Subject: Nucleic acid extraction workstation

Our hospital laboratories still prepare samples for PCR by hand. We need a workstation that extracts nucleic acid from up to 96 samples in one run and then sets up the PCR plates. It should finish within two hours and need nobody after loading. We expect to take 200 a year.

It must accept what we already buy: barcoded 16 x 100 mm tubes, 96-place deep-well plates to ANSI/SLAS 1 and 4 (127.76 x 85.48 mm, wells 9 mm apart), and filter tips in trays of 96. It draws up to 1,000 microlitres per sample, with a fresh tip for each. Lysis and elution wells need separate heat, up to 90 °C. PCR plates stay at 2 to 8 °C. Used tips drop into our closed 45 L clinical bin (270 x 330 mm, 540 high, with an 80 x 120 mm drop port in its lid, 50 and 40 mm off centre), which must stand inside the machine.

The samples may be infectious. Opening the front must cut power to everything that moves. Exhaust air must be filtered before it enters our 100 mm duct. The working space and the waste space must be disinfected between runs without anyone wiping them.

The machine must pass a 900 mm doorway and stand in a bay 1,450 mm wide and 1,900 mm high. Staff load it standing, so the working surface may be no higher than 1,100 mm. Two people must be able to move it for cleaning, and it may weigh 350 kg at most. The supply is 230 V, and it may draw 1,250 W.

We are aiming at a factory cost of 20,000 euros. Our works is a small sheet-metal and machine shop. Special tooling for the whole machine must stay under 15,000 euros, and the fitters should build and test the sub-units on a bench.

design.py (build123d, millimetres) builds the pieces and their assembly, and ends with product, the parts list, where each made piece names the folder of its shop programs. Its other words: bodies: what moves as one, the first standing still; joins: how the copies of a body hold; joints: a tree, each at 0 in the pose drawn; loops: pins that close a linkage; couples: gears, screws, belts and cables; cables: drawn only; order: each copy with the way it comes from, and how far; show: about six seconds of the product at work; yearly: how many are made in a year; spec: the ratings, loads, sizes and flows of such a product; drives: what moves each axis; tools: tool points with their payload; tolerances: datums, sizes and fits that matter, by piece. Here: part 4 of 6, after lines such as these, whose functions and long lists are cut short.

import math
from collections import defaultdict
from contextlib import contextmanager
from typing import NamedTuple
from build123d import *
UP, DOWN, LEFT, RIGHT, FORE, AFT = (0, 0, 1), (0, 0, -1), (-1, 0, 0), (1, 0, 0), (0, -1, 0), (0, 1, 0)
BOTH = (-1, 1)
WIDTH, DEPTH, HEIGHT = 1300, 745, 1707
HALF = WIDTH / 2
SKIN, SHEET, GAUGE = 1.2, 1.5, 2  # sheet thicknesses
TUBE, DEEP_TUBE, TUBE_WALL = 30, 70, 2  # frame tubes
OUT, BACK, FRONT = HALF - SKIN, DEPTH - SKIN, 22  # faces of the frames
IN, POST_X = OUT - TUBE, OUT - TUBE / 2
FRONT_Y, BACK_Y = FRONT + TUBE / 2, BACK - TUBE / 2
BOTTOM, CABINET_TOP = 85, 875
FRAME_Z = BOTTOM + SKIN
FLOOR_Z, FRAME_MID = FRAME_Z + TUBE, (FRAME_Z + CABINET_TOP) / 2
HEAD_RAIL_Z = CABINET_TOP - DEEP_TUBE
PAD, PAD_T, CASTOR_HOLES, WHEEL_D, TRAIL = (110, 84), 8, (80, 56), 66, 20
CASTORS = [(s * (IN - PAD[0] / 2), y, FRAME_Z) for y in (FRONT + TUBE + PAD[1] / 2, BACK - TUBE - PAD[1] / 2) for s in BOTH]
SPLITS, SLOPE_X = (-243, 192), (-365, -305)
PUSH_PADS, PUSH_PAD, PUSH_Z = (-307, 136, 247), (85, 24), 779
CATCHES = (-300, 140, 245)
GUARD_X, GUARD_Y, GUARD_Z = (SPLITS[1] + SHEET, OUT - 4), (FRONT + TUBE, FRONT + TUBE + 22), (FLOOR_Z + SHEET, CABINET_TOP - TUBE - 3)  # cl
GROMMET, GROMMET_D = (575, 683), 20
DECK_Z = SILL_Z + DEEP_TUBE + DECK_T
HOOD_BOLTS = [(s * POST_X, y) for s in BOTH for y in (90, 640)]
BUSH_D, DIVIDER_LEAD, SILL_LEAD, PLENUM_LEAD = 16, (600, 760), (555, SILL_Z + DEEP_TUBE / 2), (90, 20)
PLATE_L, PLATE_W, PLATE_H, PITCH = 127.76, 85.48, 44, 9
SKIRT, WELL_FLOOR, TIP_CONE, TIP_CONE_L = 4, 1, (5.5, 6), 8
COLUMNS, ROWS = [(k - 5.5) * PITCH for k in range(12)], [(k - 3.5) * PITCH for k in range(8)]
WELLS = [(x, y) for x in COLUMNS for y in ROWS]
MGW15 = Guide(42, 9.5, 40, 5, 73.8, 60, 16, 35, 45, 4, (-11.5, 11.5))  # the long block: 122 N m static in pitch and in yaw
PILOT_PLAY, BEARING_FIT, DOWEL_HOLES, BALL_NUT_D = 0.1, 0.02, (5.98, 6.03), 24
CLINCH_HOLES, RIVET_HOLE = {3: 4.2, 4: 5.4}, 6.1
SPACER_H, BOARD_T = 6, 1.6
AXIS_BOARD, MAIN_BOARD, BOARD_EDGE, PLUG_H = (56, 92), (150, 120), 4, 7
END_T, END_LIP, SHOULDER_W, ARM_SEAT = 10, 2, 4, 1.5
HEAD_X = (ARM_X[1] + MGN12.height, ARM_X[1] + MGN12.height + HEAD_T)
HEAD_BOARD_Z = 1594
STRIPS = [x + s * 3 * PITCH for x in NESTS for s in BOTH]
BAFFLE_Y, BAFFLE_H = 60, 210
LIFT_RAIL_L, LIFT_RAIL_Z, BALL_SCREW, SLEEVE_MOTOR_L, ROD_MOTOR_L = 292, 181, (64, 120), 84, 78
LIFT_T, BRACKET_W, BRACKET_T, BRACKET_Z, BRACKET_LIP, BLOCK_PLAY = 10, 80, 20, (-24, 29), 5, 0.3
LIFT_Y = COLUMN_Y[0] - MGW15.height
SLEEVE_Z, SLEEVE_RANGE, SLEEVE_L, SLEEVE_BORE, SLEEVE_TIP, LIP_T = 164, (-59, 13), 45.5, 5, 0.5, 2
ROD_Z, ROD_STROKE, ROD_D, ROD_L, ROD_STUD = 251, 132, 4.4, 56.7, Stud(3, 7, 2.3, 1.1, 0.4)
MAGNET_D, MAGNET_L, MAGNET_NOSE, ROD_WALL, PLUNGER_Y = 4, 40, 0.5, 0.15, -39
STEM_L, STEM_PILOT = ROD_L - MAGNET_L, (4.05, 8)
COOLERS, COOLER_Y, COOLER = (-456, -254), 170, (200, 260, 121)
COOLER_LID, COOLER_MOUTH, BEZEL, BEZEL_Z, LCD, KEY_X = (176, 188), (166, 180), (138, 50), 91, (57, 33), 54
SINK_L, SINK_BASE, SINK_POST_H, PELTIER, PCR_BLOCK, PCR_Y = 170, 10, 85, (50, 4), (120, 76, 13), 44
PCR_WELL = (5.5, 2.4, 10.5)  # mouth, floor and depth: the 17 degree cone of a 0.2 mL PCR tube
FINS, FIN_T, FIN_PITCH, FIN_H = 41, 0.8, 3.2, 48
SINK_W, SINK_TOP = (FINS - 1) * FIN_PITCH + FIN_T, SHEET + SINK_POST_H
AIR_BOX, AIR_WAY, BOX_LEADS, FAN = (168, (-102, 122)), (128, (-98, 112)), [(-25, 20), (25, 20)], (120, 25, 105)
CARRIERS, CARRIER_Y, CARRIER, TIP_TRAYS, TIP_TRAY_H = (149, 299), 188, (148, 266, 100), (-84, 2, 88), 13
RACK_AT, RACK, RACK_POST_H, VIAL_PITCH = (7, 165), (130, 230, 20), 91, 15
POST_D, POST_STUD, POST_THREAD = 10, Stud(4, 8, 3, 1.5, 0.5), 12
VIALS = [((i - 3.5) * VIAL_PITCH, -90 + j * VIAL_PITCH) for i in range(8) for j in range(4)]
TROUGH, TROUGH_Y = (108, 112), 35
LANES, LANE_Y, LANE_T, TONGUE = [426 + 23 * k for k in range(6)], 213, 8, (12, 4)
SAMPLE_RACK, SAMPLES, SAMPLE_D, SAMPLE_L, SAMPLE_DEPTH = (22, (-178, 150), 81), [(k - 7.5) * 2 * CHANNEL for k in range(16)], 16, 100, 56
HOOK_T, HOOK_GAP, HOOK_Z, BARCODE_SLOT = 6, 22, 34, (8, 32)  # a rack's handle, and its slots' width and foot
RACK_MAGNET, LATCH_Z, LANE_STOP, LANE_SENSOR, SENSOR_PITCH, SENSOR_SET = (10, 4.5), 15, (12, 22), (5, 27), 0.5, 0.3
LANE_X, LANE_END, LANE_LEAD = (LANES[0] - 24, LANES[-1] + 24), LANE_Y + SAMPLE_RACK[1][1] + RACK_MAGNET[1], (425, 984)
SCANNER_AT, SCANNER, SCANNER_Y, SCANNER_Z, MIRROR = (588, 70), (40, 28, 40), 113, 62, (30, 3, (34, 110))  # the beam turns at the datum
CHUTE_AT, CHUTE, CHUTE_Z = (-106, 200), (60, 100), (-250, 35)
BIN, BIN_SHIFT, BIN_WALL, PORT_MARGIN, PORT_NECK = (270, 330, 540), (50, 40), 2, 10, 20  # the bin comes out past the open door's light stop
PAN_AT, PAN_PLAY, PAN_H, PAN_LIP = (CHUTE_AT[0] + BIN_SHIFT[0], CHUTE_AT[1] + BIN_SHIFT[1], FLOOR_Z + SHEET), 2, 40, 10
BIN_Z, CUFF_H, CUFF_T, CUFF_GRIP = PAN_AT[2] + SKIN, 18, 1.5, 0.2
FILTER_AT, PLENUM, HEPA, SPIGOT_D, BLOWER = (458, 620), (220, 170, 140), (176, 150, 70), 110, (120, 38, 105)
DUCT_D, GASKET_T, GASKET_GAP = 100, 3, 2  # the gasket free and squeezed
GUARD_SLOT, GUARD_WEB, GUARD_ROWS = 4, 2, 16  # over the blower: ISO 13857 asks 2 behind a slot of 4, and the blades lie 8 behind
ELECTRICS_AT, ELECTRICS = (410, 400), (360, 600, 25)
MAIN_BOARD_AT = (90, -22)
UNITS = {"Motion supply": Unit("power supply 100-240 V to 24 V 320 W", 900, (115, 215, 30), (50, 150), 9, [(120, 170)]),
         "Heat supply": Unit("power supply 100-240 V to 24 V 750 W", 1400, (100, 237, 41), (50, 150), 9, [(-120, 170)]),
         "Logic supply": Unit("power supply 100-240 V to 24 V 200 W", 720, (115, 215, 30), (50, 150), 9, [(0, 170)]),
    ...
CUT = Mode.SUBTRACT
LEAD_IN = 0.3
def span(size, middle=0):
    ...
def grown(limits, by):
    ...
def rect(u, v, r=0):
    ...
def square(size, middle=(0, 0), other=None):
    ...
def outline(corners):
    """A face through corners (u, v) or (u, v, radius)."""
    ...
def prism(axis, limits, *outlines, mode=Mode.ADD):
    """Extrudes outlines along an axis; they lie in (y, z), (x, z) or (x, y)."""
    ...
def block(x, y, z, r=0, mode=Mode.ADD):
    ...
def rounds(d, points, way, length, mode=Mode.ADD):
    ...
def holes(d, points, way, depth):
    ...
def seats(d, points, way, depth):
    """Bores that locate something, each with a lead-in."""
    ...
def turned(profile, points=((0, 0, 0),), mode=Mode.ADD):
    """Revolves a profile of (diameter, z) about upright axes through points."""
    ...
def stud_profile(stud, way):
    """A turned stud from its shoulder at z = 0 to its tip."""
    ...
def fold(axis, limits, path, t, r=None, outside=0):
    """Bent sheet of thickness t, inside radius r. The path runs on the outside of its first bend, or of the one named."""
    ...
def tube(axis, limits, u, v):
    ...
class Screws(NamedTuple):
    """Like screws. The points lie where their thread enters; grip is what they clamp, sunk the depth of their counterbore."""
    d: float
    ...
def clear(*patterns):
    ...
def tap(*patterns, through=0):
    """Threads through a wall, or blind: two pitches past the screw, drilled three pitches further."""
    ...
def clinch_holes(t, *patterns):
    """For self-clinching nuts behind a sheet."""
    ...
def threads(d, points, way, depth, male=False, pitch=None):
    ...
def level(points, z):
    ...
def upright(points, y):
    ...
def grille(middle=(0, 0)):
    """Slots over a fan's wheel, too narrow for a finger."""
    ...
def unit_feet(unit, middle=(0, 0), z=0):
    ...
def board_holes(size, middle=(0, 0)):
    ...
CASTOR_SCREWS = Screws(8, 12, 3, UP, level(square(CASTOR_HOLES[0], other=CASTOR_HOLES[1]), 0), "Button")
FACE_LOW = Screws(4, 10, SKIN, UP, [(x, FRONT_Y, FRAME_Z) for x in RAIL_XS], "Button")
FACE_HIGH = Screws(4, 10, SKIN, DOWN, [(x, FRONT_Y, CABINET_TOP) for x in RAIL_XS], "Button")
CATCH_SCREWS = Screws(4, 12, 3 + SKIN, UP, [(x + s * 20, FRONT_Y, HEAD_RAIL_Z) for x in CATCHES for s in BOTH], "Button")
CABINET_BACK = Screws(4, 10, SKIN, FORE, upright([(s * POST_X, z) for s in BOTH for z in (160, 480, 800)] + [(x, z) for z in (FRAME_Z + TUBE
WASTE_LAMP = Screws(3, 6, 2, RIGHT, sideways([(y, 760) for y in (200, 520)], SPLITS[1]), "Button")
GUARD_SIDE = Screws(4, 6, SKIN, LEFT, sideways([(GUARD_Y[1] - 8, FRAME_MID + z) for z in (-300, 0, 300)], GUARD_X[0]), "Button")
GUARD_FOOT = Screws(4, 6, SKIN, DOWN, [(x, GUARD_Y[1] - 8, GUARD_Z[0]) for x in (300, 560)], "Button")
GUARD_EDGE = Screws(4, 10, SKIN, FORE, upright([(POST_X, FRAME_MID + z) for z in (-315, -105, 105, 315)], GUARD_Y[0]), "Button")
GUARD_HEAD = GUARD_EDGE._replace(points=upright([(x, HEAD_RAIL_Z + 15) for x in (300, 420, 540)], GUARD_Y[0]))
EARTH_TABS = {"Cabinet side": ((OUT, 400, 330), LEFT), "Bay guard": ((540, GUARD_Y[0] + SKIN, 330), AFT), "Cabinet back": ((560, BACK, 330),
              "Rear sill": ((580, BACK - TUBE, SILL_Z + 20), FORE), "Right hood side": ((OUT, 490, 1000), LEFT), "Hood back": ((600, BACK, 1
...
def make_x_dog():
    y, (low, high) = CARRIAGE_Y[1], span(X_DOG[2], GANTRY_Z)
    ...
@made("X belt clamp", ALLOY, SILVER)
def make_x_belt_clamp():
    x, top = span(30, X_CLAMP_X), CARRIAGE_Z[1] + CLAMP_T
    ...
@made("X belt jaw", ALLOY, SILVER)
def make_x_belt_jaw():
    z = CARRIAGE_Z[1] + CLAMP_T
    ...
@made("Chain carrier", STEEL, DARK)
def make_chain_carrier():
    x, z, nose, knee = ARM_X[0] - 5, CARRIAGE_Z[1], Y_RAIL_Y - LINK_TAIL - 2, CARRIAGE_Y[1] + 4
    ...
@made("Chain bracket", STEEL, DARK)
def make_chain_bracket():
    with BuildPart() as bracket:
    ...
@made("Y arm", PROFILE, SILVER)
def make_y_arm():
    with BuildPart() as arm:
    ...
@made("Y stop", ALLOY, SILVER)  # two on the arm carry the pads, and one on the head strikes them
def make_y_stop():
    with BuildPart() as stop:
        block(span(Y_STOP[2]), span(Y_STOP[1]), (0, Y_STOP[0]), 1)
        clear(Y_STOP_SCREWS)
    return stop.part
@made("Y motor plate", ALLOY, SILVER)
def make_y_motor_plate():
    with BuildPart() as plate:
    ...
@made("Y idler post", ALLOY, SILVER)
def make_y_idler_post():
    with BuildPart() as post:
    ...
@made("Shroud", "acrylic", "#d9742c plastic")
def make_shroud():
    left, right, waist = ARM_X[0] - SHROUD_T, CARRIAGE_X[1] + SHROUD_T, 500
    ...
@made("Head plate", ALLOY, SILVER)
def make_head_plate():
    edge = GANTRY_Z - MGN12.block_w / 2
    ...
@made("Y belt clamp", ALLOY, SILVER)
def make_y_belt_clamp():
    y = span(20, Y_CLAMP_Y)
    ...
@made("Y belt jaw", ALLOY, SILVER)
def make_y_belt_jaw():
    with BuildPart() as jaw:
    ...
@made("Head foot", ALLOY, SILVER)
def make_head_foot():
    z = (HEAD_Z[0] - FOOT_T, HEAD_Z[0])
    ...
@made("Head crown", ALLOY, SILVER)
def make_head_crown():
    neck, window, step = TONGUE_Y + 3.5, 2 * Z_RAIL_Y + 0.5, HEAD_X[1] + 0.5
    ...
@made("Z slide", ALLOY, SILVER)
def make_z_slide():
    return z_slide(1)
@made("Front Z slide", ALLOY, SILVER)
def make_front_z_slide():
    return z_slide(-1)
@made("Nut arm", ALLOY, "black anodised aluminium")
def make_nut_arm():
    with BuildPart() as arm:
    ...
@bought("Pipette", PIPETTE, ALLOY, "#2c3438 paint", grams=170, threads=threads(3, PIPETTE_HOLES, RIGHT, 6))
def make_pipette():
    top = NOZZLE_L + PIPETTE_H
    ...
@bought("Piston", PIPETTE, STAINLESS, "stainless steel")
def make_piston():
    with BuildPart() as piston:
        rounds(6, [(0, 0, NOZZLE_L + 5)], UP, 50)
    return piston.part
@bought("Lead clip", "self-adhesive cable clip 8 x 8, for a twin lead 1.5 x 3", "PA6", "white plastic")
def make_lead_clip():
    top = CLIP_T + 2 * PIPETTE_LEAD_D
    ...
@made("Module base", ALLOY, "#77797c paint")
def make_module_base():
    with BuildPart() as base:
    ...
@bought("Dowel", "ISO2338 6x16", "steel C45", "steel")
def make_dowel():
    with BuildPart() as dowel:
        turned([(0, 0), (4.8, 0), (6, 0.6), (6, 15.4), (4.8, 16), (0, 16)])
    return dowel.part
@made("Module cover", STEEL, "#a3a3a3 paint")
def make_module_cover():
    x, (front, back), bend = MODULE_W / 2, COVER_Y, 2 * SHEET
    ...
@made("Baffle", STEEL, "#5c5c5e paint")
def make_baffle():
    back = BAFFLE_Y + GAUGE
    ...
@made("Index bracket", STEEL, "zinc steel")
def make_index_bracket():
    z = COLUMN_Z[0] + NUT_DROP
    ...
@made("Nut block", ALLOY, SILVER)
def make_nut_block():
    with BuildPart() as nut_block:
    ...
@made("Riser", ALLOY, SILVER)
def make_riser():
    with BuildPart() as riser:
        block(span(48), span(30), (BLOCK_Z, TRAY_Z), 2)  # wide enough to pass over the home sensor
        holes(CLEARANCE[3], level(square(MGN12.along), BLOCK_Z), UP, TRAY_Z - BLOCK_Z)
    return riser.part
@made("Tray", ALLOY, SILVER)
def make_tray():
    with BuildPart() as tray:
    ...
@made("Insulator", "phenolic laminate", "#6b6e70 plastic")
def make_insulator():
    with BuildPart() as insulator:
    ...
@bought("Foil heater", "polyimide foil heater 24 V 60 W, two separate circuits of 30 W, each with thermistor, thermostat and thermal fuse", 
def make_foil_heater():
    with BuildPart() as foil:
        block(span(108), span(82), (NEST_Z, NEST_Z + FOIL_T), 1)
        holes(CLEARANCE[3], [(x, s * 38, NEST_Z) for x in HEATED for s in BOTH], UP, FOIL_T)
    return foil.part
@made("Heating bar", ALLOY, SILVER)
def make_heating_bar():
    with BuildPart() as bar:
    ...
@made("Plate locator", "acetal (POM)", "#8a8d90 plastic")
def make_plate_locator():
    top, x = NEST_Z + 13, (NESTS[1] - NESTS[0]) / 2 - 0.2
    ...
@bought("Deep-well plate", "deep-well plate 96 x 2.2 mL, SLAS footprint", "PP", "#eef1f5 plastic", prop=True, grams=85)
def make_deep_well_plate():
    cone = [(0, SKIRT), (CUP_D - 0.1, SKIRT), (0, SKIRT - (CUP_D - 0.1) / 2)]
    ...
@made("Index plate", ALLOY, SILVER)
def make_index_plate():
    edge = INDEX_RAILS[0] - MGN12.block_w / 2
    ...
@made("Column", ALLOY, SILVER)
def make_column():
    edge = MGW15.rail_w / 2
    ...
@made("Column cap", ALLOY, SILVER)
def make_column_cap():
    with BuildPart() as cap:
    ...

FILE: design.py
@made("Lift bracket", ALLOY, SILVER)
def make_lift_bracket():
    dowels, groove = level(LIFT_DOWELS, BRACKET_Z[1]), span(MGW15.block_w + BLOCK_PLAY, BLOCK_PLAY / 2)
    with BuildPart() as bracket:
        block(span(BRACKET_W), (-BRACKET_T, 0), BRACKET_Z)
        block((-BRACKET_W / 2, groove[0]), (0, BRACKET_LIP), BRACKET_Z)  # the block is pressed against this lip as it is screwed on; it is also the home sensor's flag
        block((groove[1], groove[1] + SHOULDER_W), (0, BRACKET_LIP), BRACKET_Z)  # this one stands clear of the widest block
        clear(BRACKET_SCREWS)
        tap(LIFT_SCREWS)
        seats(DOWEL_HOLES[0], dowels, DOWN, 8.5)
        holes(DOWEL_HOLES[0] - 0.18, dowels, DOWN, 11)
    return bracket.part


FRAME_X, FRAME_Y, NECK = STRIPS[-1] + 11, (-44, 52), 38
T_SLOT, STRIP_END, STRIP_NECK, STRIP_W = (14.8, 2.2), 40, 9, 14.6
PLUNGERS = [(x, PLUNGER_Y) for x in STRIPS]


def lift_plate(side, z):
    """The plan that sleeve frame and rod carrier share: six bars joined at both ends, a neck to the rail, and an ear for the ball nut."""
    x, y = BALL_SCREW
    plan = [(-FRAME_X, FRAME_Y[0], 4), (FRAME_X, FRAME_Y[0], 4), (FRAME_X, FRAME_Y[1], 4), (NECK, FRAME_Y[1], 7), (NECK, y - 22, 7), (x + 22, y - 22, 8), (x + 22, y + 18, 8),
            (x - 20, y + 18, 4), (x - 20, LIFT_Y - 0.5, 7), (-NECK, LIFT_Y - 0.5, 4), (-NECK, FRAME_Y[1], 7), (-FRAME_X, FRAME_Y[1], 4)]
    prism("z", (z, z + LIFT_T), [(side * u, v, r) for u, v, r in plan])
    prism("z", (z, z + LIFT_T), *(rect(grown(pair, -13), grown(FRAME_Y, -14), 7) for pair in zip(STRIPS, STRIPS[1:])), mode=CUT)
    seats(BALL_NUT_D, [(side * x, y, z + LIFT_T)], DOWN, LIFT_T)
    tap(BALL_NUT_SCREWS[side], through=LIFT_T)
    holes(DOWEL_HOLES[1], [(u, LIFT_Y + v, z) for u, v in LIFT_DOWELS], UP, LIFT_T)  # reamed in one set-up with the rods' holes


def slot(x, width, y):
    return [(x - width / 2, y[0]), (x + width / 2, y[0]), (x + width / 2, y[1] + width / 2, width / 2), (x - width / 2, y[1] + width / 2, width / 2)]


@made("Sleeve frame", ALLOY, "#55575a anodised aluminium")
def make_sleeve_frame():
    with BuildPart() as frame:
        lift_plate(1, SLEEVE_Z)
        prism("z", (SLEEVE_Z, SLEEVE_Z + LIP_T), *(slot(x, STRIP_NECK, (FRAME_Y[0], STRIP_END)) for x in STRIPS), mode=CUT)
        prism("z", (SLEEVE_Z + LIP_T, SLEEVE_Z + LIP_T + T_SLOT[1]), *(slot(x, T_SLOT[0], (FRAME_Y[0], STRIP_END)) for x in STRIPS), mode=CUT)
        holes(6.5, level(RODS, SLEEVE_Z), UP, LIFT_T)
        holes(4, level(PLUNGERS, SLEEVE_Z), UP, LIFT_T)
        clear(SLEEVE_SCREWS)
    return frame.part


@bought("Ball plunger", "spring plunger M4 x 9 with ball, 8 to 14 N, stroke 0.8", STAINLESS, "stainless steel", threads=threads(4, [(0, 0, 0)], UP, 9, True))
def make_ball_plunger():
    with BuildPart() as plunger:
        turned([(0, -0.6), (0.8, -0.6), (2, 0), (4, 0), (4, 9), (0, 9)])  # the ball sits in the strip's dimple, pressed in by 0.2
        block(span(0.6), span(4), (8, 9), mode=CUT)
    return plunger.part


@made("Rod carrier", ALLOY, SILVER)
def make_rod_carrier():
    with BuildPart() as carrier:
        lift_plate(-1, ROD_Z)
        holes(3, level(RODS, ROD_Z), UP, LIFT_T)
        clear(ROD_SCREWS)
    return carrier.part


@made("Rod stem", "stainless steel 303", "stainless steel", threads=threads(ROD_STUD.d, [(0, 0, ROD_STUD.relief)], UP, ROD_STUD.length - ROD_STUD.relief, True))
def make_rod_stem():
    d, length = STEM_PILOT
    with BuildPart() as stem:
        turned([(0, -STEM_L), (d - 2 * LEAD_IN, -STEM_L), (d, LEAD_IN - STEM_L), (d, length - STEM_L), (ROD_D, length - STEM_L), (ROD_D, 0), *stud_profile(ROD_STUD, 1)])
    return stem.part


@made("Rod tube", STAINLESS, "stainless steel")  # thin-walled capillary, bonded over stem and magnet
def make_rod_tube():
    with BuildPart() as sheath:
        turned(rect((ROD_D - 2 * ROD_WALL, ROD_D), (MAGNET_NOSE - ROD_L, STEM_PILOT[1] - STEM_L)))
    return sheath.part


# With the rods down, the lower pole lies 0.8 behind the sleeve's tip (0.41 T there), and the upper one above the plate's rim
@bought("Rod magnet", "MAGNET 4x40", "NdFeB", "nickel")  # N42SH, which bears the lysis heat
def make_rod_magnet():
    with BuildPart() as magnet:
        rounds(MAGNET_D, [(0, 0, 0)], UP, MAGNET_L)
    return magnet.part


@bought("Sleeve strip", "single-use rod sleeve strip, eight places", "PP", "#e4e6e8 plastic")
def make_sleeve_strip():
    rows, floor = [(0, y, 0) for y in ROWS], SLEEVE_TIP - SLEEVE_L
    with BuildPart() as strip:
        prism("z", (0, 2), slot(0, STRIP_W, (FRAME_Y[0] - 1, STRIP_END)))
        block(span(20), (FRAME_Y[0] - 13, FRAME_Y[0] - 0.5), (-1, 4), 2)
        turned([(0, 0), (6.6, 0), (5.8, 0.9 - SLEEVE_L), (4, -SLEEVE_L), (0, -SLEEVE_L)], rows)
        turned([(0, 2), (6.4, 2), (SLEEVE_BORE, -1), (SLEEVE_BORE, floor + 0.6), (SLEEVE_BORE - 1.2, floor), (0, floor)], rows, CUT)  # the funnel leads a rod in from 1.2 aside
        turned([(0, 2), (1.6, 2), (0.8, 1.6), (0, 1.6)], [(0, PLUNGER_Y, 0)], CUT)
    return strip.part


# ---------------------------------------------------------------- temperature units
@made("Cooler case", STEEL, PALE)
def make_cooler_case():
    x, y, top = COOLER[0] / 2, COOLER[1] / 2, COOLER[2]
    with BuildPart() as case:
        fold("y", span(COOLER[1] - 2 * RELIEF), [(-x, 2), (-x, top), (x, top), (x, 2)], SKIN)
        fold("x", span(COOLER[0] - 2 * RELIEF), [(-y, 2), (-y, top), (y, top), (y, top - 25)], SKIN)
        block(span(COOLER[0] - 0.4), (-y, SKIN - y), (2, top - RELIEF))
        for s in BOTH:
            block((s * (x - SKIN), s * x), grown(span(COOLER[1]), -SKIN - 0.3), (2, top - RELIEF))
        block(span(COOLER_MOUTH[0]), span(COOLER_MOUTH[1]), (top - SKIN, top), 6, CUT)
        display_cutouts((-y, SKIN - y))
        clear(*CASE_SCREWS.values())
    return case.part


def display_cutouts(y):
    prism("y", y, rect(span(LCD[0] + 0.6), span(LCD[1] + 0.6, BEZEL_Z), 0.5), mode=CUT)
    holes(10.6, [(KEY_X, y[0], BEZEL_Z)], AFT, y[1] - y[0])


@made("Cooler chassis", STEEL, PALE)
def make_cooler_chassis():
    y = COOLER[1] / 2 - SKIN
    with BuildPart() as chassis:
        fold("x", span(COOLER[0] - 6), [(-y, 24), (-y, 0), (y, 0), (y, COOLER[2] - 4)], SHEET)
        returns = [rect(span(AIR_WAY[0] - 4), (s * (FAN[0] / 2 + 3), end - s), 4) for s, end in zip(BOTH, AIR_WAY[1])]
        prism("z", (0, SHEET), *grille(), *returns, mode=CUT)  # air up from the cabinet and back down
        clear(SINK_STUDS, FAN_SCREWS)
        clinch_holes(SHEET, *CASE_SCREWS.values())
    return chassis.part


@made("Air box", "aluminium 5052-H32", SILVER)  # shuts fan and fins off from the chamber; its corners and foot are sealed
def make_air_box():
    x, (front, back), top, relief = AIR_BOX[0] / 2, AIR_BOX[1], SINK_TOP + GAUGE, 2 * GAUGE + 1
    with BuildPart() as box:
        fold("y", grown(AIR_BOX[1], -relief), [(-x, SHEET), (-x, top), (x, top), (x, SHEET)], GAUGE)
        fold("x", span(2 * (x - relief)), [(front, SHEET), (front, top), (back, top), (back, SHEET)], GAUGE)
        for s, y in zip(BOTH, AIR_BOX[1]):
            block(span(2 * x - 0.4), (y - s * GAUGE, y), (SHEET, top - relief))
            block((s * (x - GAUGE), s * x), grown(AIR_BOX[1], -GAUGE - 0.5), (SHEET, top - relief))
        prism("z", (SINK_TOP, top), *(rect(span(PELTIER[0] + 2), span(PELTIER[0] + 2, s * PCR_Y), 1) for s in BOTH), mode=CUT)
        holes(BUSH_D, upright(BOX_LEADS, front), AFT, GAUGE)
        holes(6, PCR_SCREWS.points, UP, GAUGE)
        clear(BOX_SCREWS, SINK_SCREWS)
    return box.part


@made("Block insulation", "foam", "black rubber")  # closed cells
def make_block_insulation():
    z, w = (SINK_TOP + GAUGE, SINK_TOP + PELTIER[1]), PELTIER[0] / 2 + 1
    with BuildPart() as mat:
        block(span(PCR_BLOCK[0] + 8), span(SINK_L), z, 3)
        prism("z", z, [(-w, -PCR_Y - w), (w - 8, -PCR_Y - w), (w - 8, -SINK_L), (w + 7, -SINK_L), (w + 7, 0), (w, 10), (w, PCR_Y + w), (-w, PCR_Y + w)], mode=CUT)  # for the elements and their leads
        holes(7, PCR_SCREWS.points + SINK_SCREWS.points, UP, PELTIER[1])
    return mat.part


@made("Display bezel", "acrylic", "#4d4b4e plastic")
def make_display_bezel():
    y = (-COOLER[1] / 2 - SHEET, -COOLER[1] / 2)
    with BuildPart() as bezel:
        prism("y", y, rect(span(BEZEL[0]), span(BEZEL[1], BEZEL_Z), 2))
        display_cutouts(y)
    return bezel.part


CONTROLLER = "self-adhesive panel temperature controller 24 V 8 A for Peltier elements, with LCD and thermistor"


@bought("Display", CONTROLLER, "PC V0", "#2a9a80 plastic", grams=110)
def make_display():
    inside = SKIN - COOLER[1] / 2
    with BuildPart() as display:
        block(span(126), (inside, inside + 24), span(44, BEZEL_Z))
        prism("y", (inside - SKIN - SHEET, inside), rect(span(LCD[0]), span(LCD[1], BEZEL_Z), 0.5))
        holes(13.1, [(KEY_X, inside, BEZEL_Z)], AFT, 1.5)
    return display.part


@bought("Display key", CONTROLLER, "PC V0", "black plastic")
def make_display_key():
    with BuildPart() as key:
        rounds(10, [(KEY_X, SKIN - COOLER[1] / 2, BEZEL_Z)], FORE, 4.5)
        rounds(13, [(KEY_X, SKIN - COOLER[1] / 2, BEZEL_Z)], AFT, 1.5)
    return key.part


@made("Cooler lid", "acetal (POM)", "#3a3a3c plastic")
def make_cooler_lid():
    with BuildPart() as lid:
        block(span(COOLER_LID[0]), span(COOLER_LID[1]), (COOLER[2], COOLER[2] + 3), 4)
        block(span(COOLER_MOUTH[0] - 1), span(COOLER_MOUTH[1] - 1), (COOLER[2] - 3, COOLER[2]), 6)
    return lid.part


@made("Heat sink", PROFILE, SILVER)  # about 0.11 K/W over its fan: 18 K at 160 W
def make_heat_sink():
    root = SINK_TOP - SINK_BASE
    with BuildPart() as sink:
        block(span(SINK_W), span(SINK_L), (root, SINK_TOP))
        prism("z", (root - FIN_H, root), *(rect(span(FIN_T, (k - (FINS - 1) / 2) * FIN_PITCH), span(SINK_L)) for k in range(FINS)))
        tap(SINK_SCREWS, PCR_SCREWS)
    return sink.part


@bought("Sink post", "hexagon spacer M4 x 85, male and female", "brass C360", "nickel", threads=threads(4, [(0, 0, 0)], DOWN, 8, True) + threads(4, [(0, 0, SINK_POST_H)], DOWN, 10))
def make_sink_post():
    return hex_spacer(4, 7, SINK_POST_H, 8, 10)


@bought("Peltier element", "Peltier module 50 x 50, 24 V 70 W", "ceramic", "white plastic", grams=45)
def make_peltier_element():
    with BuildPart() as element:
        block(span(PELTIER[0]), span(PELTIER[0]), (0, PELTIER[1]))
    return element.part


PCR_TOP = SINK_TOP + PELTIER[1] + PCR_BLOCK[2]
PCR_WELLS = [(x, PCR_Y + y, PCR_TOP) for x, y in WELLS]


def pcr_body():
    block(span(PCR_BLOCK[0]), span(PCR_BLOCK[1], PCR_Y), (PCR_TOP - PCR_BLOCK[2], PCR_TOP), 3)
    clear(PCR_SCREWS)


def make_plain_pcr_block():
    with BuildPart() as cold:
        pcr_body()
    return cold.part


# It fits inside the skirt of a SLAS plate. Two plates lie 2.5 apart, 3 from the mouth's edge and with 19 for a finger at each end;
# a tube of 20.8 leaves 4 under the lid for its cap
@made("PCR block", ALLOY, SILVER)
def make_pcr_block():
    mouth, floor, depth = PCR_WELL
    with BuildPart() as cold:
        pcr_body()
        turned([(0, 0), (mouth, 0), (floor, -depth), (0, -depth)], PCR_WELLS, CUT)
    return cold.part


def fan(size, depth, pattern, hole):
    """An axial fan whose face lies at y = 0; its wheel is drawn at rest."""
    with BuildPart() as part:
        prism("y", (-depth, 0), rect(span(size), span(size), 4))
        holes(size - 4, [(0, 0, 0)], FORE, depth)
        rounds(size * 0.42, [(0, -1, 0)], FORE, depth - 2)
        prism("y", (-4, -1), rect(span(size - 2), span(3)), rect(span(3), span(size - 2)))
        with BuildSketch(Plane.XZ.offset(6)):
            with PolarLocations(size * 0.32, 7):
                Rectangle(size * 0.27, size * 0.1, rotation=25)
        extrude(amount=depth - 9)
        holes(hole, upright(square(pattern), 0), FORE, depth)
    return part.part


bought("Cooler fan", "axial fan 120 x 25, 24 V 6 W, 180 m3/h, with finger guard and M4 inserts", "PBT-GF30", "black plastic", grams=170, threads=threads(4, upright(square(FAN[2]), 0), FORE, 12))
bought("Blower", "high-pressure fan 120 x 38, 24 V 36 W, with M4 inserts", "PBT-GF30", "black plastic", grams=380, threads=threads(4, upright(square(BLOWER[2]), 0), FORE, 12))


# ---------------------------------------------------------------- tips, reagents, samples and waste
TIP_WINDOW = (112, 76)


@made("Tip carrier", STEEL, DARK)
def make_tip_carrier():
    x, y, top, relief = CARRIER[0] / 2, CARRIER[1] / 2, CARRIER[2], 2 * SHEET + 1
    with BuildPart() as carrier:
        fold("x", span(CARRIER[0] - 2 * relief), [(22 - y, 0), (-y, 0), (-y, top), (y, top), (y, 0), (y - 22, 0)], SHEET)
        fold("y", span(CARRIER[1] - 2 * relief), [(-x, top - 22), (-x, top), (x, top), (x, top - 22)], SHEET)
        prism("z", (top - SHEET, top), *(rect(span(TIP_WINDOW[0]), span(TIP_WINDOW[1], v), 3) for v in TIP_TRAYS), mode=CUT)
        clear(CARRIER_FEET)
    return carrier.part


for name, colour, volume in (("Blue", "#2f66c0", 1000), ("Yellow", "#bfae2c", 200)):
    bought(f"{name} tip tray", f"tray of 96 conductive filter tips {volume} uL", "PP", f"{colour} plastic", prop=True, grams=30)
    bought(f"{name} tray tips", f"tray of 96 conductive filter tips {volume} uL", "PP", "#26262a plastic", prop=True, grams=60)


def make_tip_tray():
    with BuildPart() as tray:
        block(span(PLATE_L), span(PLATE_W), (0, TIP_TRAY_H), 3.2)
        block(span(TIP_WINDOW[0] - 0.6), span(TIP_WINDOW[1] - 0.6), (-4, 0), 3)
        block(span(108), span(72), (-4, TIP_TRAY_H), mode=CUT)
        block(span(112), span(76), (TIP_TRAY_H - 8, TIP_TRAY_H), mode=CUT)
    return tray.part


def tips(length):
    """96 tips on their refill wafer; z = 0 is its underside, and the mouths stand 12 higher."""
    waist, end = 12 - 0.6 * length, 12 - length
    with BuildPart() as wafer:
        block(span(111.6), span(75.6), (0, 1.5))
        turned([(0, 12), (7, 12), (7, -1), (5.6, waist), (1.2, end), (0, end)], level(WELLS, 0))
        turned([(0, 12), (TIP_CONE[1] - 0.05, 12), (TIP_CONE[0] - 0.05, 12 - TIP_CONE_L), (4.6, waist), (0.6, end), (0, end)], level(WELLS, 0), CUT)  # without the filter
    return wafer.part


@made("Vial rack", ALLOY, "#55575a anodised aluminium")
def make_vial_rack():
    z = (RACK_POST_H, RACK_POST_H + RACK[2])
    with BuildPart() as rack:
        block(span(RACK[0]), span(RACK[1]), z, 3)
        block(span(TROUGH[0]), span(TROUGH[1], TROUGH_Y), z, 7, CUT)
        holes(11, level(VIALS, z[0]), UP, RACK[2])
        clear(RACK_SCREWS)
    return rack.part

@made("Rack post", ALLOY, SILVER, threads=threads(POST_STUD.d, [(0, 0, -POST_STUD.relief)], DOWN, POST_STUD.length - POST_STUD.relief, True) + threads(RACK_SCREWS.d, [(0, 0, RACK_POST_H)], DOWN, POST_THREAD))
def make_rack_post():
    top, end = RACK_POST_H, RACK_POST_H - POST_THREAD
    with BuildPart() as post:
        turned([(0, end - 3), (3.3, end - 2), (3.3, end), (4, end), (4, top), (POST_D, top), (POST_D, 0), *stud_profile(POST_STUD, -1)])
    return post.part


@bought("Vial", "reagent tube 2 mL", "PP", "#e6e6a8 plastic", prop=True)
def make_vial():
    with BuildPart() as vial:
        turned([(0, -40), (10.6, -33), (10.6, 0), (12.6, 0), (12.6, 3), (8.6, 3), (8.6, -32), (0, -38)])
    return vial.part


@bought("Reagent trough", "reagent reservoir, four troughs", "PP", "#f0f4f4 plastic", prop=True, grams=60)
def make_reagent_trough():
    with BuildPart() as trough:
        block(span(TROUGH[0] + 8), span(TROUGH[1] + 8), (0, 3), 8)
        block(span(TROUGH[0] - 1), span(TROUGH[1] - 1), (-50, 0), 7)
        prism("z", (-48.5, 3), *(rect(span(TROUGH[0] - 5), span(25, (k - 1.5) * 27), 5) for k in range(4)), mode=CUT)
    return trough.part


@made("Lane plate", "acetal (POM)", "#2e2e30 plastic")
def make_lane_plate():
    y = (LANE_Y + SAMPLE_RACK[1][0] - 6, LANE_END - 1)
    with BuildPart() as plate:
        block(LANE_X, y, (0, LANE_T), 3)
        prism("z", (LANE_T - TONGUE[1] - 0.5, LANE_T), *(rect(span(TONGUE[0] + 0.4, x), y) for x in LANES), mode=CUT)
        clear(LANE_SCREWS)
    return plate.part


# A rack's magnet draws it home against this bar, and holds it there. The sensor behind the magnet tells the controller which lane
# the barcodes just read belong to; the run waits for it, and the lane is read anew once it has dropped out. Racks go in from the front
@made("Lane stop", "stainless steel 430", "stainless steel")  # a magnetic grade
def make_lane_stop():
    with BuildPart() as bar:
        block(LANE_X, (LANE_END, LANE_END + LANE_STOP[0]), (0, LANE_STOP[1]))
        holes(LANE_SENSOR[0], [(x, LANE_END, LATCH_Z) for x in LANES], AFT, LANE_STOP[0])
        clear(LANE_STOP_SCREWS)
    return bar.part


@bought("Lane sensor", "Hall proximity sensor M5 x 0.5, 24 V, NPN, with lock nut, switching 1 mm from its magnet", STAINLESS, "stainless steel",
        threads=threads(LANE_SENSOR[0], [(0, 0, 0)], UP, LANE_STOP[0] - SENSOR_SET, True, SENSOR_PITCH))
def make_lane_sensor():
    with BuildPart() as sensor:
        rounds(LANE_SENSOR[0], [(0, 0, 0)], UP, LANE_SENSOR[1])
        with BuildSketch(Plane.XY.offset(LANE_STOP[0] - SENSOR_SET)):
            RegularPolygon(3.5, 6, major_radius=False)
        extrude(amount=2.5)
    return sensor.part


@bought("Rack magnet", "pot magnet 10 x 4.5, M3 stud, 15 N", TUBING, "nickel", threads=threads(MAGNET_STUD.d, [(0, 0, 0)], DOWN, MAGNET_STUD.length, True))
def make_rack_magnet():
    with BuildPart() as magnet:
        rounds(RACK_MAGNET[0], [(0, 0, 0)], UP, RACK_MAGNET[1])
        rounds(MAGNET_STUD.d, [(0, 0, 0)], DOWN, MAGNET_STUD.length)
    return magnet.part


def rack_body():
    """A finger goes in under the hook at the front. The barcode slots are open at the top, toward the scanner."""
    width, (front, back), top = SAMPLE_RACK
    lip, heel = front + HOOK_T, front + HOOK_T + HOOK_GAP
    prism("x", span(width), [(heel, 0), (back, 0), (back, top, 3), (front, top, 12), (front, HOOK_Z, 2), (lip, HOOK_Z, 2), (lip, top - 10, 7), (heel, top - 10, 7)])
    block(span(TONGUE[0]), (heel, back), (-TONGUE[1], 0))
    prism("x", (width / 2 - 5, width / 2), *(rect(span(BARCODE_SLOT[0], v), (BARCODE_SLOT[1], top + 10), BARCODE_SLOT[0] / 2) for v in SAMPLES), mode=CUT)


def make_undrilled_rack():
    with BuildPart() as rack:
        rack_body()
    return rack.part


@made("Sample rack", "acetal (POM)", "#2e2e30 plastic")
def make_sample_rack():
    with BuildPart() as rack:
        rack_body()
        holes(SAMPLE_D + 0.5, [(0, v, SAMPLE_RACK[2]) for v in SAMPLES], DOWN, SAMPLE_DEPTH)
        tap(MAGNET_STUD)
    return rack.part


@bought("Sample tube", "sample tube 16 x 100", "PP", "#dfe6ea plastic", prop=True)
def make_sample_tube():
    with BuildPart() as sample:
        turned([(0, 0), (8, 0), (SAMPLE_D, 6), (SAMPLE_D, SAMPLE_L), (SAMPLE_D - 2, SAMPLE_L), (SAMPLE_D - 2, 6.4), (7.4, 1), (0, 1)])
    return sample.part


# The scanner looks forward into a mirror at 45 degrees: its beam is 124 long to the nearest lane and 239 to the farthest
@made("Scanner bracket", STEEL, DARK)
def make_scanner_bracket():
    x, y, behind, (low, high) = SCANNER[0] / 2 + 2 * GAUGE, SCANNER_Y + GAUGE, (MIRROR[1] + GAUGE) * math.sqrt(2), span(SCANNER[2] + 4, SCANNER_Z)
    with BuildPart() as bracket:
        fold("z", (2 * GAUGE + 1, MIRROR[2][1] + 2), [(-10, -10 - behind), (x, x - behind), (x, y), (-SCANNER[0] / 2, y)], GAUGE)
        fold("y", (28, 82), [(x, 20), (x, 0), (0, 0)], GAUGE)
        prism("x", span(2 * x), rect((30, y + 10), (high, high + 50), 4), rect((y - 12, y + 10), (-10, low), 4), mode=CUT)
        clear(SCANNER_FOOT, SCANNER_SCREWS)
    return bracket.part


@bought("Scanner mirror", "front-surface mirror 76 x 30 x 3", "glass", "chrome")
def make_scanner_mirror():
    with BuildPart() as mirror_glass:
        block(span(MIRROR[0]), (-MIRROR[1], 0), MIRROR[2])
    return mirror_glass.part


@bought("Scanner", "barcode line scanner 24 V 2 W, 60 degree field, reading at 60 to 300 mm", "zinc", "#d9742c paint", grams=120, threads=threads(3, SCANNER_SCREWS.points, FORE, 6))
def make_scanner():
    face = SCANNER_Y - SCANNER[1]
    with BuildPart() as scanner:
        prism("y", (face, SCANNER_Y), rect(span(SCANNER[0]), span(SCANNER[2], SCANNER_Z), 4))
        prism("y", (face, face + 1), rect(span(20), span(30, SCANNER_Z), 2), mode=CUT)
        holes(3, SCANNER_SCREWS.points, FORE, 6)
    return scanner.part


@made("Chute", STAINLESS, "stainless steel")
def make_chute():
    with BuildPart() as chute:
        tube("z", CHUTE_Z, span(CHUTE[0]), span(CHUTE[1]))
    return chute.part


@made("Chute collar", STAINLESS, "stainless steel")
def make_chute_collar():
    with BuildPart() as collar:
        block(span(CHUTE[0] + 16), span(CHUTE[1] + 40), (0, GAUGE), 5)
        block(span(CHUTE[0] + 0.3), span(CHUTE[1] + 0.3), (0, GAUGE), 4, CUT)
        clear(CHUTE_SCREWS)
    return collar.part


WASTE_BIN = "clinical waste bin 45 L with sealed lid and drop port"


@bought("Waste bin", WASTE_BIN, "PP", "yellow plastic", prop=True)
def make_waste_bin():
    with BuildPart() as waste:
        block(span(BIN[0]), span(BIN[1]), (0, BIN[2]), 30)
        block(span(BIN[0] - 2 * BIN_WALL), span(BIN[1] - 2 * BIN_WALL), (BIN_WALL, BIN[2]), 28, CUT)
    return waste.part


def drop_port(margin):
    """The chute's outline on the bin, grown by a margin."""
    return rect(span(CHUTE[0] + 2 * margin, -BIN_SHIFT[0]), span(CHUTE[1] + 2 * margin, -BIN_SHIFT[1]), 2 * TUBE_WALL + margin)


@bought("Bin lid", WASTE_BIN, "PP", "red plastic", prop=True)  # its port is 10 wider all round than the chute's bore
def make_bin_lid():
    top = BIN[2] + BIN_WALL
    with BuildPart() as lid:
        block(span(BIN[0] + 2 * BIN_WALL), span(BIN[1] + 2 * BIN_WALL), (BIN[2] - 10, top), 32)
        block(span(BIN[0]), span(BIN[1]), (BIN[2] - 10, BIN[2]), 30, CUT)
        prism("z", (top, top + PORT_NECK), drop_port(PORT_MARGIN))
        prism("z", (BIN[2], top + PORT_NECK), drop_port(PORT_MARGIN - BIN_WALL), mode=CUT)
    return lid.part


# It follows the bin by 5 each way. To change the bin its lower cuff is pushed up off the neck, so that nothing scrapes
@bought("Port seal", "flexible chute sleeve with spring-band cuffs, 60 x 100 to 80 x 120", "silicone", "#d8d8d0 rubber")
def make_port_seal():
    neck, chute = BIN[2] + BIN_WALL + PORT_NECK, DECK_Z + CHUTE_Z[0] - BIN_Z
    rows = ((neck - CUFF_H, PORT_MARGIN), (neck, PORT_MARGIN), (chute + 2, 0), (chute + 2 + CUFF_H, 0))
    with BuildPart() as seal:
        for wall, mode in ((CUFF_T, Mode.ADD), (0, CUT)):
            loft([Pos(0, 0, z) * outline(drop_port(margin + wall - CUFF_GRIP)) for z, margin in rows], ruled=True, mode=mode)
    return seal.part


# ---------------------------------------------------------------- exhaust
# The hood's only inlet is the gap round the front door: the air sweeps the deck and leaves through the modules' mouths and the filter
@made("Plenum", STEEL, GREY)
def make_plenum():
    x, top = PLENUM[0] / 2, PLENUM[2]
    with BuildPart() as plenum:
        fold("y", span(PLENUM[1]), [(-x, GAUGE), (-x, top), (x, top), (x, GAUGE)], GAUGE)
        block(span(HEPA[0] - 24), span(HEPA[1] - 24), (top - GAUGE, top), 8, CUT)
    return plenum.part


@made("Plenum floor", STEEL, GREY)
def make_plenum_floor():
    with BuildPart() as floor:
        block(span(PLENUM[0] + 40), span(PLENUM[1] + 10), (0, GAUGE), 4)
        clear(PLENUM_SCREWS)
    return floor.part


def blower_guard():
    """Two columns of slots inside the spigot's bore."""
    rows = [(k - (GUARD_ROWS - 1) / 2) * (GUARD_SLOT + GUARD_WEB) for k in range(GUARD_ROWS)]
    ends = [math.floor(math.sqrt((DUCT_D / 2) ** 2 - (abs(v) + GUARD_SLOT / 2) ** 2)) for v in rows]
    return [rect((s * GUARD_WEB, s * end), span(GUARD_SLOT, PLENUM[2] / 2 + v), GUARD_SLOT / 2) for v, end in zip(rows, ends) for s in BOTH]


def plenum_end(side):
    x, y = PLENUM[0] / 2, side * PLENUM[1] / 2
    with BuildPart() as end:
        prism("y", (y, y + side * GAUGE), [(-x, GAUGE), (x, GAUGE), (x, PLENUM[2], 2 * GAUGE), (-x, PLENUM[2], 2 * GAUGE)])
        if side > 0:
            prism("y", (y, y + GAUGE), *blower_guard(), mode=CUT)
            clear(BLOWER_SCREWS)
        else:
            holes(BUSH_D, upright([PLENUM_LEAD], y), FORE, GAUGE)
    return end.part


@made("Plenum front", STEEL, GREY)
def make_plenum_front():
    return plenum_end(-1)


@made("Plenum back", STEEL, GREY)
def make_plenum_back():
    return plenum_end(1)


@made("Spigot", TUBING, GREY)
def make_spigot():
    y = PLENUM[1] / 2 + GAUGE
    with BuildPart() as spigot:
        rounds(SPIGOT_D, [(0, y, PLENUM[2] / 2)], AFT, DEPTH - FILTER_AT[1] - y)  # socket for a 100 mm duct fitting (EN 1506)
        holes(DUCT_D, [(0, y, PLENUM[2] / 2)], AFT, DEPTH)
    return spigot.part


@bought("Sealing grommet", "sealing grommet 16 mm for cable of 4 to 5 mm", "rubber EPDM", "black rubber")
def make_sealing_grommet():
    with BuildPart() as grommet:
        turned([(3.5, 2), (20, 2), (20, 0), (BUSH_D, 0), (BUSH_D, -GAUGE), (BUSH_D + 1.4, -GAUGE), (BUSH_D - 1, -5), (3.5, -5)])
    return grommet.part


CASSETTE = "HEPA filter cassette H14, 176 x 150 x 70, with flange and gasket"


@bought("Filter gasket", CASSETTE, "foam", "black rubber")
def make_filter_gasket():
    z = (PLENUM[2] + GASKET_GAP - GASKET_T, PLENUM[2] + GASKET_GAP)
    with BuildPart() as gasket:
        block(span(HEPA[0] - 2), span(HEPA[1] - 2), z, 4)
        block(span(HEPA[0] - 20), span(HEPA[1] - 20), z, 8, CUT)
    return gasket.part


@bought("HEPA filter", CASSETTE, ALLOY, "white plastic", grams=600)
def make_hepa_filter():
    z, flange = (PLENUM[2] + GASKET_GAP, PLENUM[2] + GASKET_GAP + HEPA[2]), HEPA_SCREWS.points[0][2]
    with BuildPart() as cassette:
        block(span(HEPA[0]), span(HEPA[1]), z)
        block(span(HEPA[0] + 36), span(HEPA[1]), (flange, flange + HEPA_SCREWS.grip), 4)
        clear(HEPA_SCREWS)
        prism("z", (z[0] + 4, z[1]), *(rect(span(6, 10 * k), span(HEPA[1] - 24)) for k in range(-7, 8)), mode=CUT)  # pleats
    return cassette.part


# ---------------------------------------------------------------- electrics
@made("Electrical tray", "galvanised steel DX51D", "zinc steel")
def make_electrical_tray():
    x, top = ELECTRICS[0] / 2, ELECTRICS[2]
    with BuildPart() as tray:
        fold("y", span(ELECTRICS[1]), [(-x - 20, GAUGE), (-x, GAUGE), (-x, top), (x, top), (x, GAUGE), (x + 20, GAUGE)], GAUGE, outside=1)
        clear(ELECTRICS_FEET, UNIT_SCREWS)
        holes(CLINCH_HOLES[3], level(board_holes(MAIN_BOARD, MAIN_BOARD_AT), top), DOWN, GAUGE)
        clinch_holes(GAUGE, EARTH_SCREWS)
    return tray.part


def terminals(unit):
    width, depth, height = unit.size
    return [((k - (unit.terminals - 1) / 2) * (width - 6) / unit.terminals, 6 - depth / 2, height * 0.6) for k in range(unit.terminals)]


def boxed_unit(name):
    """A cased unit with tapped feet, and a ledge for its terminals at the front."""
    unit = UNITS[name]
    width, depth, height = unit.size
    with BuildPart() as case:
        block(span(width), span(depth), (0, height), 2)
        block(span(width), (-depth / 2, 12 - depth / 2), (height * 0.6, height), mode=CUT)
        holes(7, terminals(unit), DOWN, 4)
        holes(4, unit_feet(unit), UP, 6)
    return case.part


for name, unit in UNITS.items():
    bought(name, unit.what, ALLOY, "yellow plastic" if name == "Safety relay" else SILVER, grams=unit.grams, threads=threads(4, unit_feet(unit), UP, 6))


# ---------------------------------------------------------------- fasteners
HEADS = {"Cap": {2.5: (4.5, 2.5, 2), 3: (5.5, 3, 2.5), 4: (7, 4, 3), 5: (8.5, 5, 4), 8: (13, 8, 6)}, "Button": {3: (5.7, 1.65, 2), 4: (7.6, 2.2, 2.5), 8: (14, 4.4, 5)}}  # across, high, key


def make_screw(head, d, length):
    across, high, key = HEADS[head][d]
    crown = [(across, high)] if head == "Cap" else [(across, 0.2 * high), (key * 1.3, high)]
    with BuildPart() as screw:
        turned([(0, -length), (d, -length), (d, 0), (across, 0), *crown, (0, high)])
        with BuildSketch(Plane.XY.offset(high)):
            RegularPolygon(key / 2, 6, major_radius=False)
        extrude(amount=-0.55 * high, mode=CUT)
    return screw.part


bought("Set screw M3x8", "ISO4026 M3x8", "steel C45", "blackened steel")
bought("Set screw M3x6", "ISO4026 M3x6", "steel C45", "blackened steel")


def make_set_screw(length):
    with BuildPart() as screw:
        turned([(0, -length), (2.3, -length), (3, 0.35 - length), (3, 0), (0, 0)])
    return screw.part


@bought("Earth lug", "earth lug M4 with captive serrated lock washer", "brass C260", "nickel")
def make_earth_lug():
    with BuildPart() as lug:
        block((-4.5, 16), span(9), (0, EARTH_SCREWS.grip), 4)
        block((8, 14), span(5), (0, 5))
        holes(4.3, [(0, 0, 0)], UP, EARTH_SCREWS.grip)
    return lug.part


@bought("Earth tab", "weld-on earth tab 6.3 mm", TUBING, "nickel")
def make_earth_tab():
    with BuildPart() as tab:
        fold("y", span(6.3), [(4, 0), (0, 0), (0, 10)], 0.8)
        block((3, 21), span(14), (0, 0.8), 2)
    return tab.part


for d in CLINCH_HOLES:
    bought(f"Clinch nut M{d}", f"CLINCH M{d}", "steel C45", "zinc steel")


def make_clinch_nut(d, across, high):
    with BuildPart() as nut:
        turned([(d, -0.9), (CLINCH_HOLES[d], -0.9), (CLINCH_HOLES[d], 0), (across, 0), (across, high), (d, high)])
    return nut.part


@bought("Standoff", "STANDOFF M3x8", "steel C45", "zinc steel")
def make_standoff():
    with BuildPart() as standoff:
        turned(rect((3, CLINCH_HOLES[3]), (0, GAUGE + SPACER_H)))
    return standoff.part


@bought("Rivet nut", "blind rivet nut M4, reduced head, knurled", TUBING, "zinc steel", set=True, threads=threads(4, [(0, 0, -3.5)], DOWN, 5.5))
def make_rivet_nut():
    d, wall = RIVET_HOLE, -TUBE_WALL
    with BuildPart() as nut:
        turned([(4.4, 0), (d + 2 * LEAD_IN, 0), (d, -LEAD_IN), (d, wall), (7.6, wall), (7.6, wall - 1.2), (d, wall - 1.2), (d, -9), (4, -9), (4, -3.5), (4.4, -3.5)])
    return nut.part


# ================================================================ where each copy lies, and the order of assembly
places, bodies, joins, order = defaultdict(list), defaultdict(list, frame=[]), [], []
benches = [(order, Vector(0, 0, 0))]
HERE = [Location()]
MAIN_BOARD_PLANE = Plane((*MAIN_BOARD_AT, ELECTRICS[2]))
HEAD_BOARD_PLANE = Plane((HEAD_X[0], 0, HEAD_BOARD_Z), AFT, LEFT)
MODULE_BOARD_PLANES = [Plane((x, BAFFLE_Y + GAUGE, z), LEFT, AFT) for x, z in MODULE_BOARDS]


def copy(piece, where=HERE, body="frame"):
    """Places copies of a piece on the present datum, and gives their names."""
    names = []
    for place in where:
        places[piece].append(Pos(benches[-1][1]) * place)
        names.append(f"{piece}-{len(places[piece])}")
    bodies[body] += names
    return names


def step(names, way=UP, travel=60, then=(), **more):
    """Copies come in from a way; then lists further moves of that way out, where one straight move is not enough."""
    moves = {"path": [[v * travel for v in way], *map(list, then)]} if then else {"from": list(way), "travel": travel}
    benches[-1][0].append({"put": names, **moves, **more})
    return names


def put(piece, where=HERE, way=UP, travel=60, body="frame", then=()):
    return step(copy(piece, where, body), way, travel, then)


@contextmanager
def datum(shift):
    benches.append((benches[-1][0], benches[-1][1] + Vector(shift)))
    yield
    benches.pop()


@contextmanager
def aside(name, way, travel, then=(), **more):
    """What is put inside this block is built on the bench, and then goes in as one."""
    steps = []
    benches.append((steps, benches[-1][1]))
    yield
    benches.pop()
    benches[-1][0].append({"group": name, "steps": steps})
    step([f"@{name}"], way, travel, then, **more)


def against(way):
    return tuple(-v for v in way)


def at(*points):
    return [Pos(p) for p in points]


def facing(points, way, x=None):
    return [Plane(origin=p, x_dir=x, z_dir=way).location for p in points]


def half_turn(axis, through):
    return Pos(through) * Rot(*(180 * (a == axis) for a in "xyz")) * Pos(against(through))

def fasten(*patterns, body="frame", then=()):
    """Screws in pieces that move get thread locker, as do the rod stems and the set screws."""
    for s in patterns:
        name = f"{s.head} screw M{s.d}x{s.length}"
        pieces[name] = {"bought": f"{'ISO4762' if s.head == 'Cap' else 'ISO7380'} M{s.d}x{s.length}", "finish": "stainless steel"}
        put(name, facing(s.along(-s.grip), against(s.way)), against(s.way), s.length + s.sunk + 1, body, then)


def join(how, these, those):
    joins.extend([a, b, how] for a in these for b in those)


def join_each(how, these, those):
    joins.extend([a, b, how] for a, b in zip(these, those))


def fit_bush(wall, point, way):
    join("snap", put("Cable bush", facing([point], way), way, 10), wall)


def fit_nuts(hosts, *patterns, sheet=0):
    """Rivet nuts in tubes, or self-clinching nuts behind a sheet; each host takes an equal share of a pattern."""
    for s in patterns:
        nuts = put(f"Clinch nut M{s.d}", facing(s.along(sheet), s.way), s.way, 10) if sheet else put("Rivet nut", facing(s.points, against(s.way)), against(s.way), 12)
        join_each("press" if sheet else "stake", nuts, [host for host in hosts for _ in range(len(nuts) // len(hosts))])


def fit_tab(piece):
    """Welds an earth tab to the last copy of a piece."""
    point, way = EARTH_TABS[piece]
    join("weld", [f"{piece}-{len(places[piece])}"], put("Earth tab", facing([point], way, UP), way, 12))


@contextmanager
def earthed(piece, way, travel):
    """A panel with its earth tab, and what else is put on it on the bench."""
    with aside(piece.lower(), way, travel):
        panel = put(piece)
        fit_tab(piece)
        yield panel


def fit_link(axis, plane, body="frame"):
    put(f"{axis} chain end", [plane.location], UP, 10, body)
    fasten(laid(X_LINK_SCREWS if axis == "X" else Y_LINK_SCREWS, plane), body=body)


def fit_sensor(s, x, body="frame"):
    put("Home sensor", facing(s.points, against(s.way), x), against(s.way), 10, body)
    fasten(s, body=body)


def fit_board(piece, size, plane, body="frame", sheet=None):
    """On standoffs pressed into a sheet, or else on screwed spacers."""
    way, feet = tuple(plane.z_dir), [plane.from_local_coords(p) for p in board_holes(size)]
    if sheet:
        join("press", sheet, put("Standoff", facing([p - plane.z_dir * GAUGE for p in feet], way), against(way), 10))
    else:
        put("Board spacer", facing(feet, way), way, 8, body)
    put(piece, [plane.offset(SPACER_H).location], way, 20, body)
    fasten(Screws(3, 6, BOARD_T, against(way), [p + plane.z_dir * SPACER_H for p in feet], "Button"), body=body)


def fit_bearing(number, seat, screw_body, body):
    """A tail bearing, set into its seat from above; gives its rings."""
    place = [Pos(Vector(seat) - Vector(0, 0, BEARINGS[number][3]))]
    return step(copy(f"Inner ring {number}", place, screw_body) + copy(f"Outer ring {number}", place, body), UP, 10)


def hang(door, piece):
    """A door with the wings of its hinges welded on; gives the names of both."""
    leaf = put(piece, body=door)
    where = [plane.location for plane in DOOR_HINGES[door]]
    wings = copy("Hinge wing", where, door)
    step(wings + copy("Hinge leaf", where), AFT, 40)
    join("weld", leaf, wings)
    return leaf, wings


joints, couples, drives, loops, tools = [], [], [], [], []


def joint(name, kind, on, origin, axis, limits=None, **more):
    """A joint that moves the body of the same name."""
    joints.append({"name": name, "type": kind, "on": on, "moves": name, "at": list(benches[-1][1] + Vector(origin)), "axis": list(axis), **({"range": list(limits)} if limits else {}), **more})


def drive(name, by, newton_metres, lead, efficiency, speed, brake=False):
    # Holding torque gives the peak force, and 60 % of it the rated one; at top speed a stepper has about a third of its peak
    peak = newton_metres * 2000 * math.pi / lead * efficiency
    drives.append({"joint": name, "by": by, "rated": round(0.6 * peak), "peak": round(peak), "speed": speed, "brake": brake})


def screw_drive(name, on, origin, axis, motor, screw, nut, newton_metres, lead, efficiency, speed, brake=False):
    joint(f"{name} screw", "hinge", on, origin, axis)
    couples.append({"follows": f"{name} screw", "drive": name, "ratio": -360 / lead, "between": screw + nut, "unit": True})
    drive(name, motor + screw, newton_metres, lead, efficiency, speed, brake)


def build_cabinet():
    low, high = FRAME_Z + TUBE / 2, CABINET_TOP - TUBE / 2
    with aside("cabinet weldment", UP, 100):  # MIG; sheets stitched
        front_rail = put("Cabinet rail", at((0, FRONT_Y, low)))
        front = put("Cabinet front post", [half_turn("y", (0, 0, FRAME_MID)), Location()], UP, 100)
        sides = put("Cabinet side rail", at(*((s * POST_X, 0, low) for s in BOTH)), AFT)
        rear = put("Cabinet rear post", at((-2 * POST_X, 0, 0), (0, 0, 0)), AFT)
        rear_rail = put("Cabinet rail", [Pos(0, BACK_Y, low) * Rot(90, 0, 0)], AFT)
        pads = put("Castor pad", at(*CASTORS))
        mullion, jamb = put("Mullion"), put("Door jamb")
        with aside("floor", UP, 800):
            floor = put("Cabinet floor")
            fit_nuts(floor, moved(ELECTRICS_FEET, ELECTRICS_DATUM), GUARD_FOOT, sheet=SHEET)
        pan, wall = put("Bin pan", at(PAN_AT)), put("Bay wall")
        head = put("Cabinet head rail", travel=100)
        top_sides = put("Cabinet side rail", at(*((s * POST_X, 0, high) for s in BOTH)))
        top_rail = put("Cabinet rail", [Pos(0, BACK_Y, high) * Rot(90, 0, 0)])
        shims = put("Hood shim", at(*level(HOOD_BOLTS, 0)))
        with aside("divider", UP, 800):
            divider = put("Divider")
            fit_nuts(divider, WASTE_LAMP, GUARD_SIDE, sheet=SHEET)
        skins = put("Cabinet side", at((-HALF, 0, 0)), LEFT)
        with aside("right cabinet side", RIGHT, 60):
            skins = skins + put("Cabinet side", at((OUT, 0, 0)), RIGHT)
            fit_tab("Cabinet side")
    join("weld", front, front_rail + head)
    join("weld", rear, rear_rail + top_rail)
    for members in (front, rear, skins):
        join_each("weld", members * 2, sides + top_sides)
    join_each("weld", pads * 2, sides * 2 + front_rail * 2 + rear_rail * 2)
    join("weld", mullion + jamb, front_rail + head)
    join("weld", floor, front_rail + rear_rail + sides + divider + wall + pan)
    join("weld", divider + wall, head + top_rail)
    join_each("weld", wall + divider, mullion + jamb)
    join_each("weld", shims, [rail for rail in top_sides for _ in BOTH])
    fit_nuts(front_rail, FACE_LOW)  # rivet nuts are set after coating
    fit_nuts(head, FACE_HIGH, CATCH_SCREWS, GUARD_HEAD)
    fit_nuts(front[1:], GUARD_EDGE)
    fit_nuts(rear + rear_rail + top_rail, CABINET_BACK)
    for post, door in zip(front + mullion, ("left door", "right door", "middle door")):
        fit_nuts([post], hinge_screws(door))
    for k, point in enumerate(CASTORS, 1):
        with datum(point):
            step(copy("Castor plate") + copy("Castor fork", body=f"castor {k}") + copy("Castor wheel", facing([(0, -TRAIL, AXLE_Z)], RIGHT), f"wheel {k}"), DOWN)
            fasten(CASTOR_SCREWS)
            joint(f"castor {k}", "hinge", "frame", (0, 0, -14), UP)
            joint(f"wheel {k}", "hinge", f"castor {k}", (0, -TRAIL, AXLE_Z), RIGHT)
    for s, skin in zip(BOTH, skins):
        place = facing([(s * HALF, *GROMMET)], (s, 0, 0), (0, s, 0))
        join("snap", step(copy("Grommet", place) + copy("Grommet cap", place), (s, 0, 0), 10)[:1], [skin])
    put("Teal band", way=FORE)
    put("Door catch", at(*((x, 0, HEAD_RAIL_Z - SKIN) for x in CATCHES)), DOWN, 20)
    fasten(CATCH_SCREWS)
    put("Face frame", way=FORE)
    fasten(FACE_LOW, FACE_HIGH)
    put("Waste lamp", way=LEFT)
    fasten(WASTE_LAMP)
    place = at((*PAN_AT[:2], BIN_Z))
    waste, lid = copy("Waste bin", place), copy("Bin lid", place)
    step(waste + lid, UP, PAN_LIP, [(0, -450, 0)])
    join("rests", waste, pan)
    join("clamp", put("Port seal", place), lid)
    for door, piece, x in zip(("left door", "middle door", "right door"), ("Left door", "Middle door", "Right door"), PUSH_PADS):
        with aside(door, FORE, 60):
            pad = "Push pad" if x < SPLITS[0] else "Split pad"
            join("glue", hang(door, piece)[0], put(pad, [Pos(x, 0, PUSH_Z) * Rot(0, 180 * (x > SPLITS[1]), 0)], FORE, 10, door))
        screws = hinge_screws(door)
        for point in screws.points:
            fasten(screws._replace(points=[point]), then=[Vector(screws.way) * -40, (0, 0, HEAD_RAIL_Z - 10 - point[2]), (0, DEPTH, 0)])
        joint(door, "hinge", "frame", DOOR_HINGES[door][0].origin, DOOR_HINGES[door][0].z_dir, (0, 95))
    join("glue", put("Light stop", way=AFT, travel=3, body="middle door", then=[(310, 0, 0), (0, DEPTH, 0)]), ["Middle door-1"])  # acrylic tape
    with aside("bay guard", RIGHT, 8, [(0, DEPTH, 0)], turn={"at": [GUARD_X[0], GUARD_Y[1], FRAME_MID], "axis": list(UP), "angle": 30}):  # passes the rear post at a slant
        put("Bay guard")
        fit_tab("Bay guard")
    fasten(GUARD_SIDE, GUARD_FOOT, GUARD_HEAD)
    fasten(GUARD_EDGE, then=[(0, 30, 0), (-2 * TUBE, 0, 0), (0, DEPTH, 0)])
    fit_bush(divider, (SPLITS[1] + SHEET, *DIVIDER_LEAD), RIGHT)
    with datum(ELECTRICS_DATUM):
        with aside("electrics", AFT, 700):
            tray = put("Electrical tray")
            fit_nuts(tray, EARTH_SCREWS, sheet=GAUGE)
            for piece, unit in UNITS.items():
                put(piece, at(*level(unit.places, ELECTRICS[2])))
            fasten(UNIT_SCREWS)
            put("Earth lug", facing(EARTH_SCREWS.points, UP, LEFT), UP, 10)
            fasten(EARTH_SCREWS)
            fit_board("Main board", MAIN_BOARD, MAIN_BOARD_PLANE, sheet=tray)
        fasten(ELECTRICS_FEET)
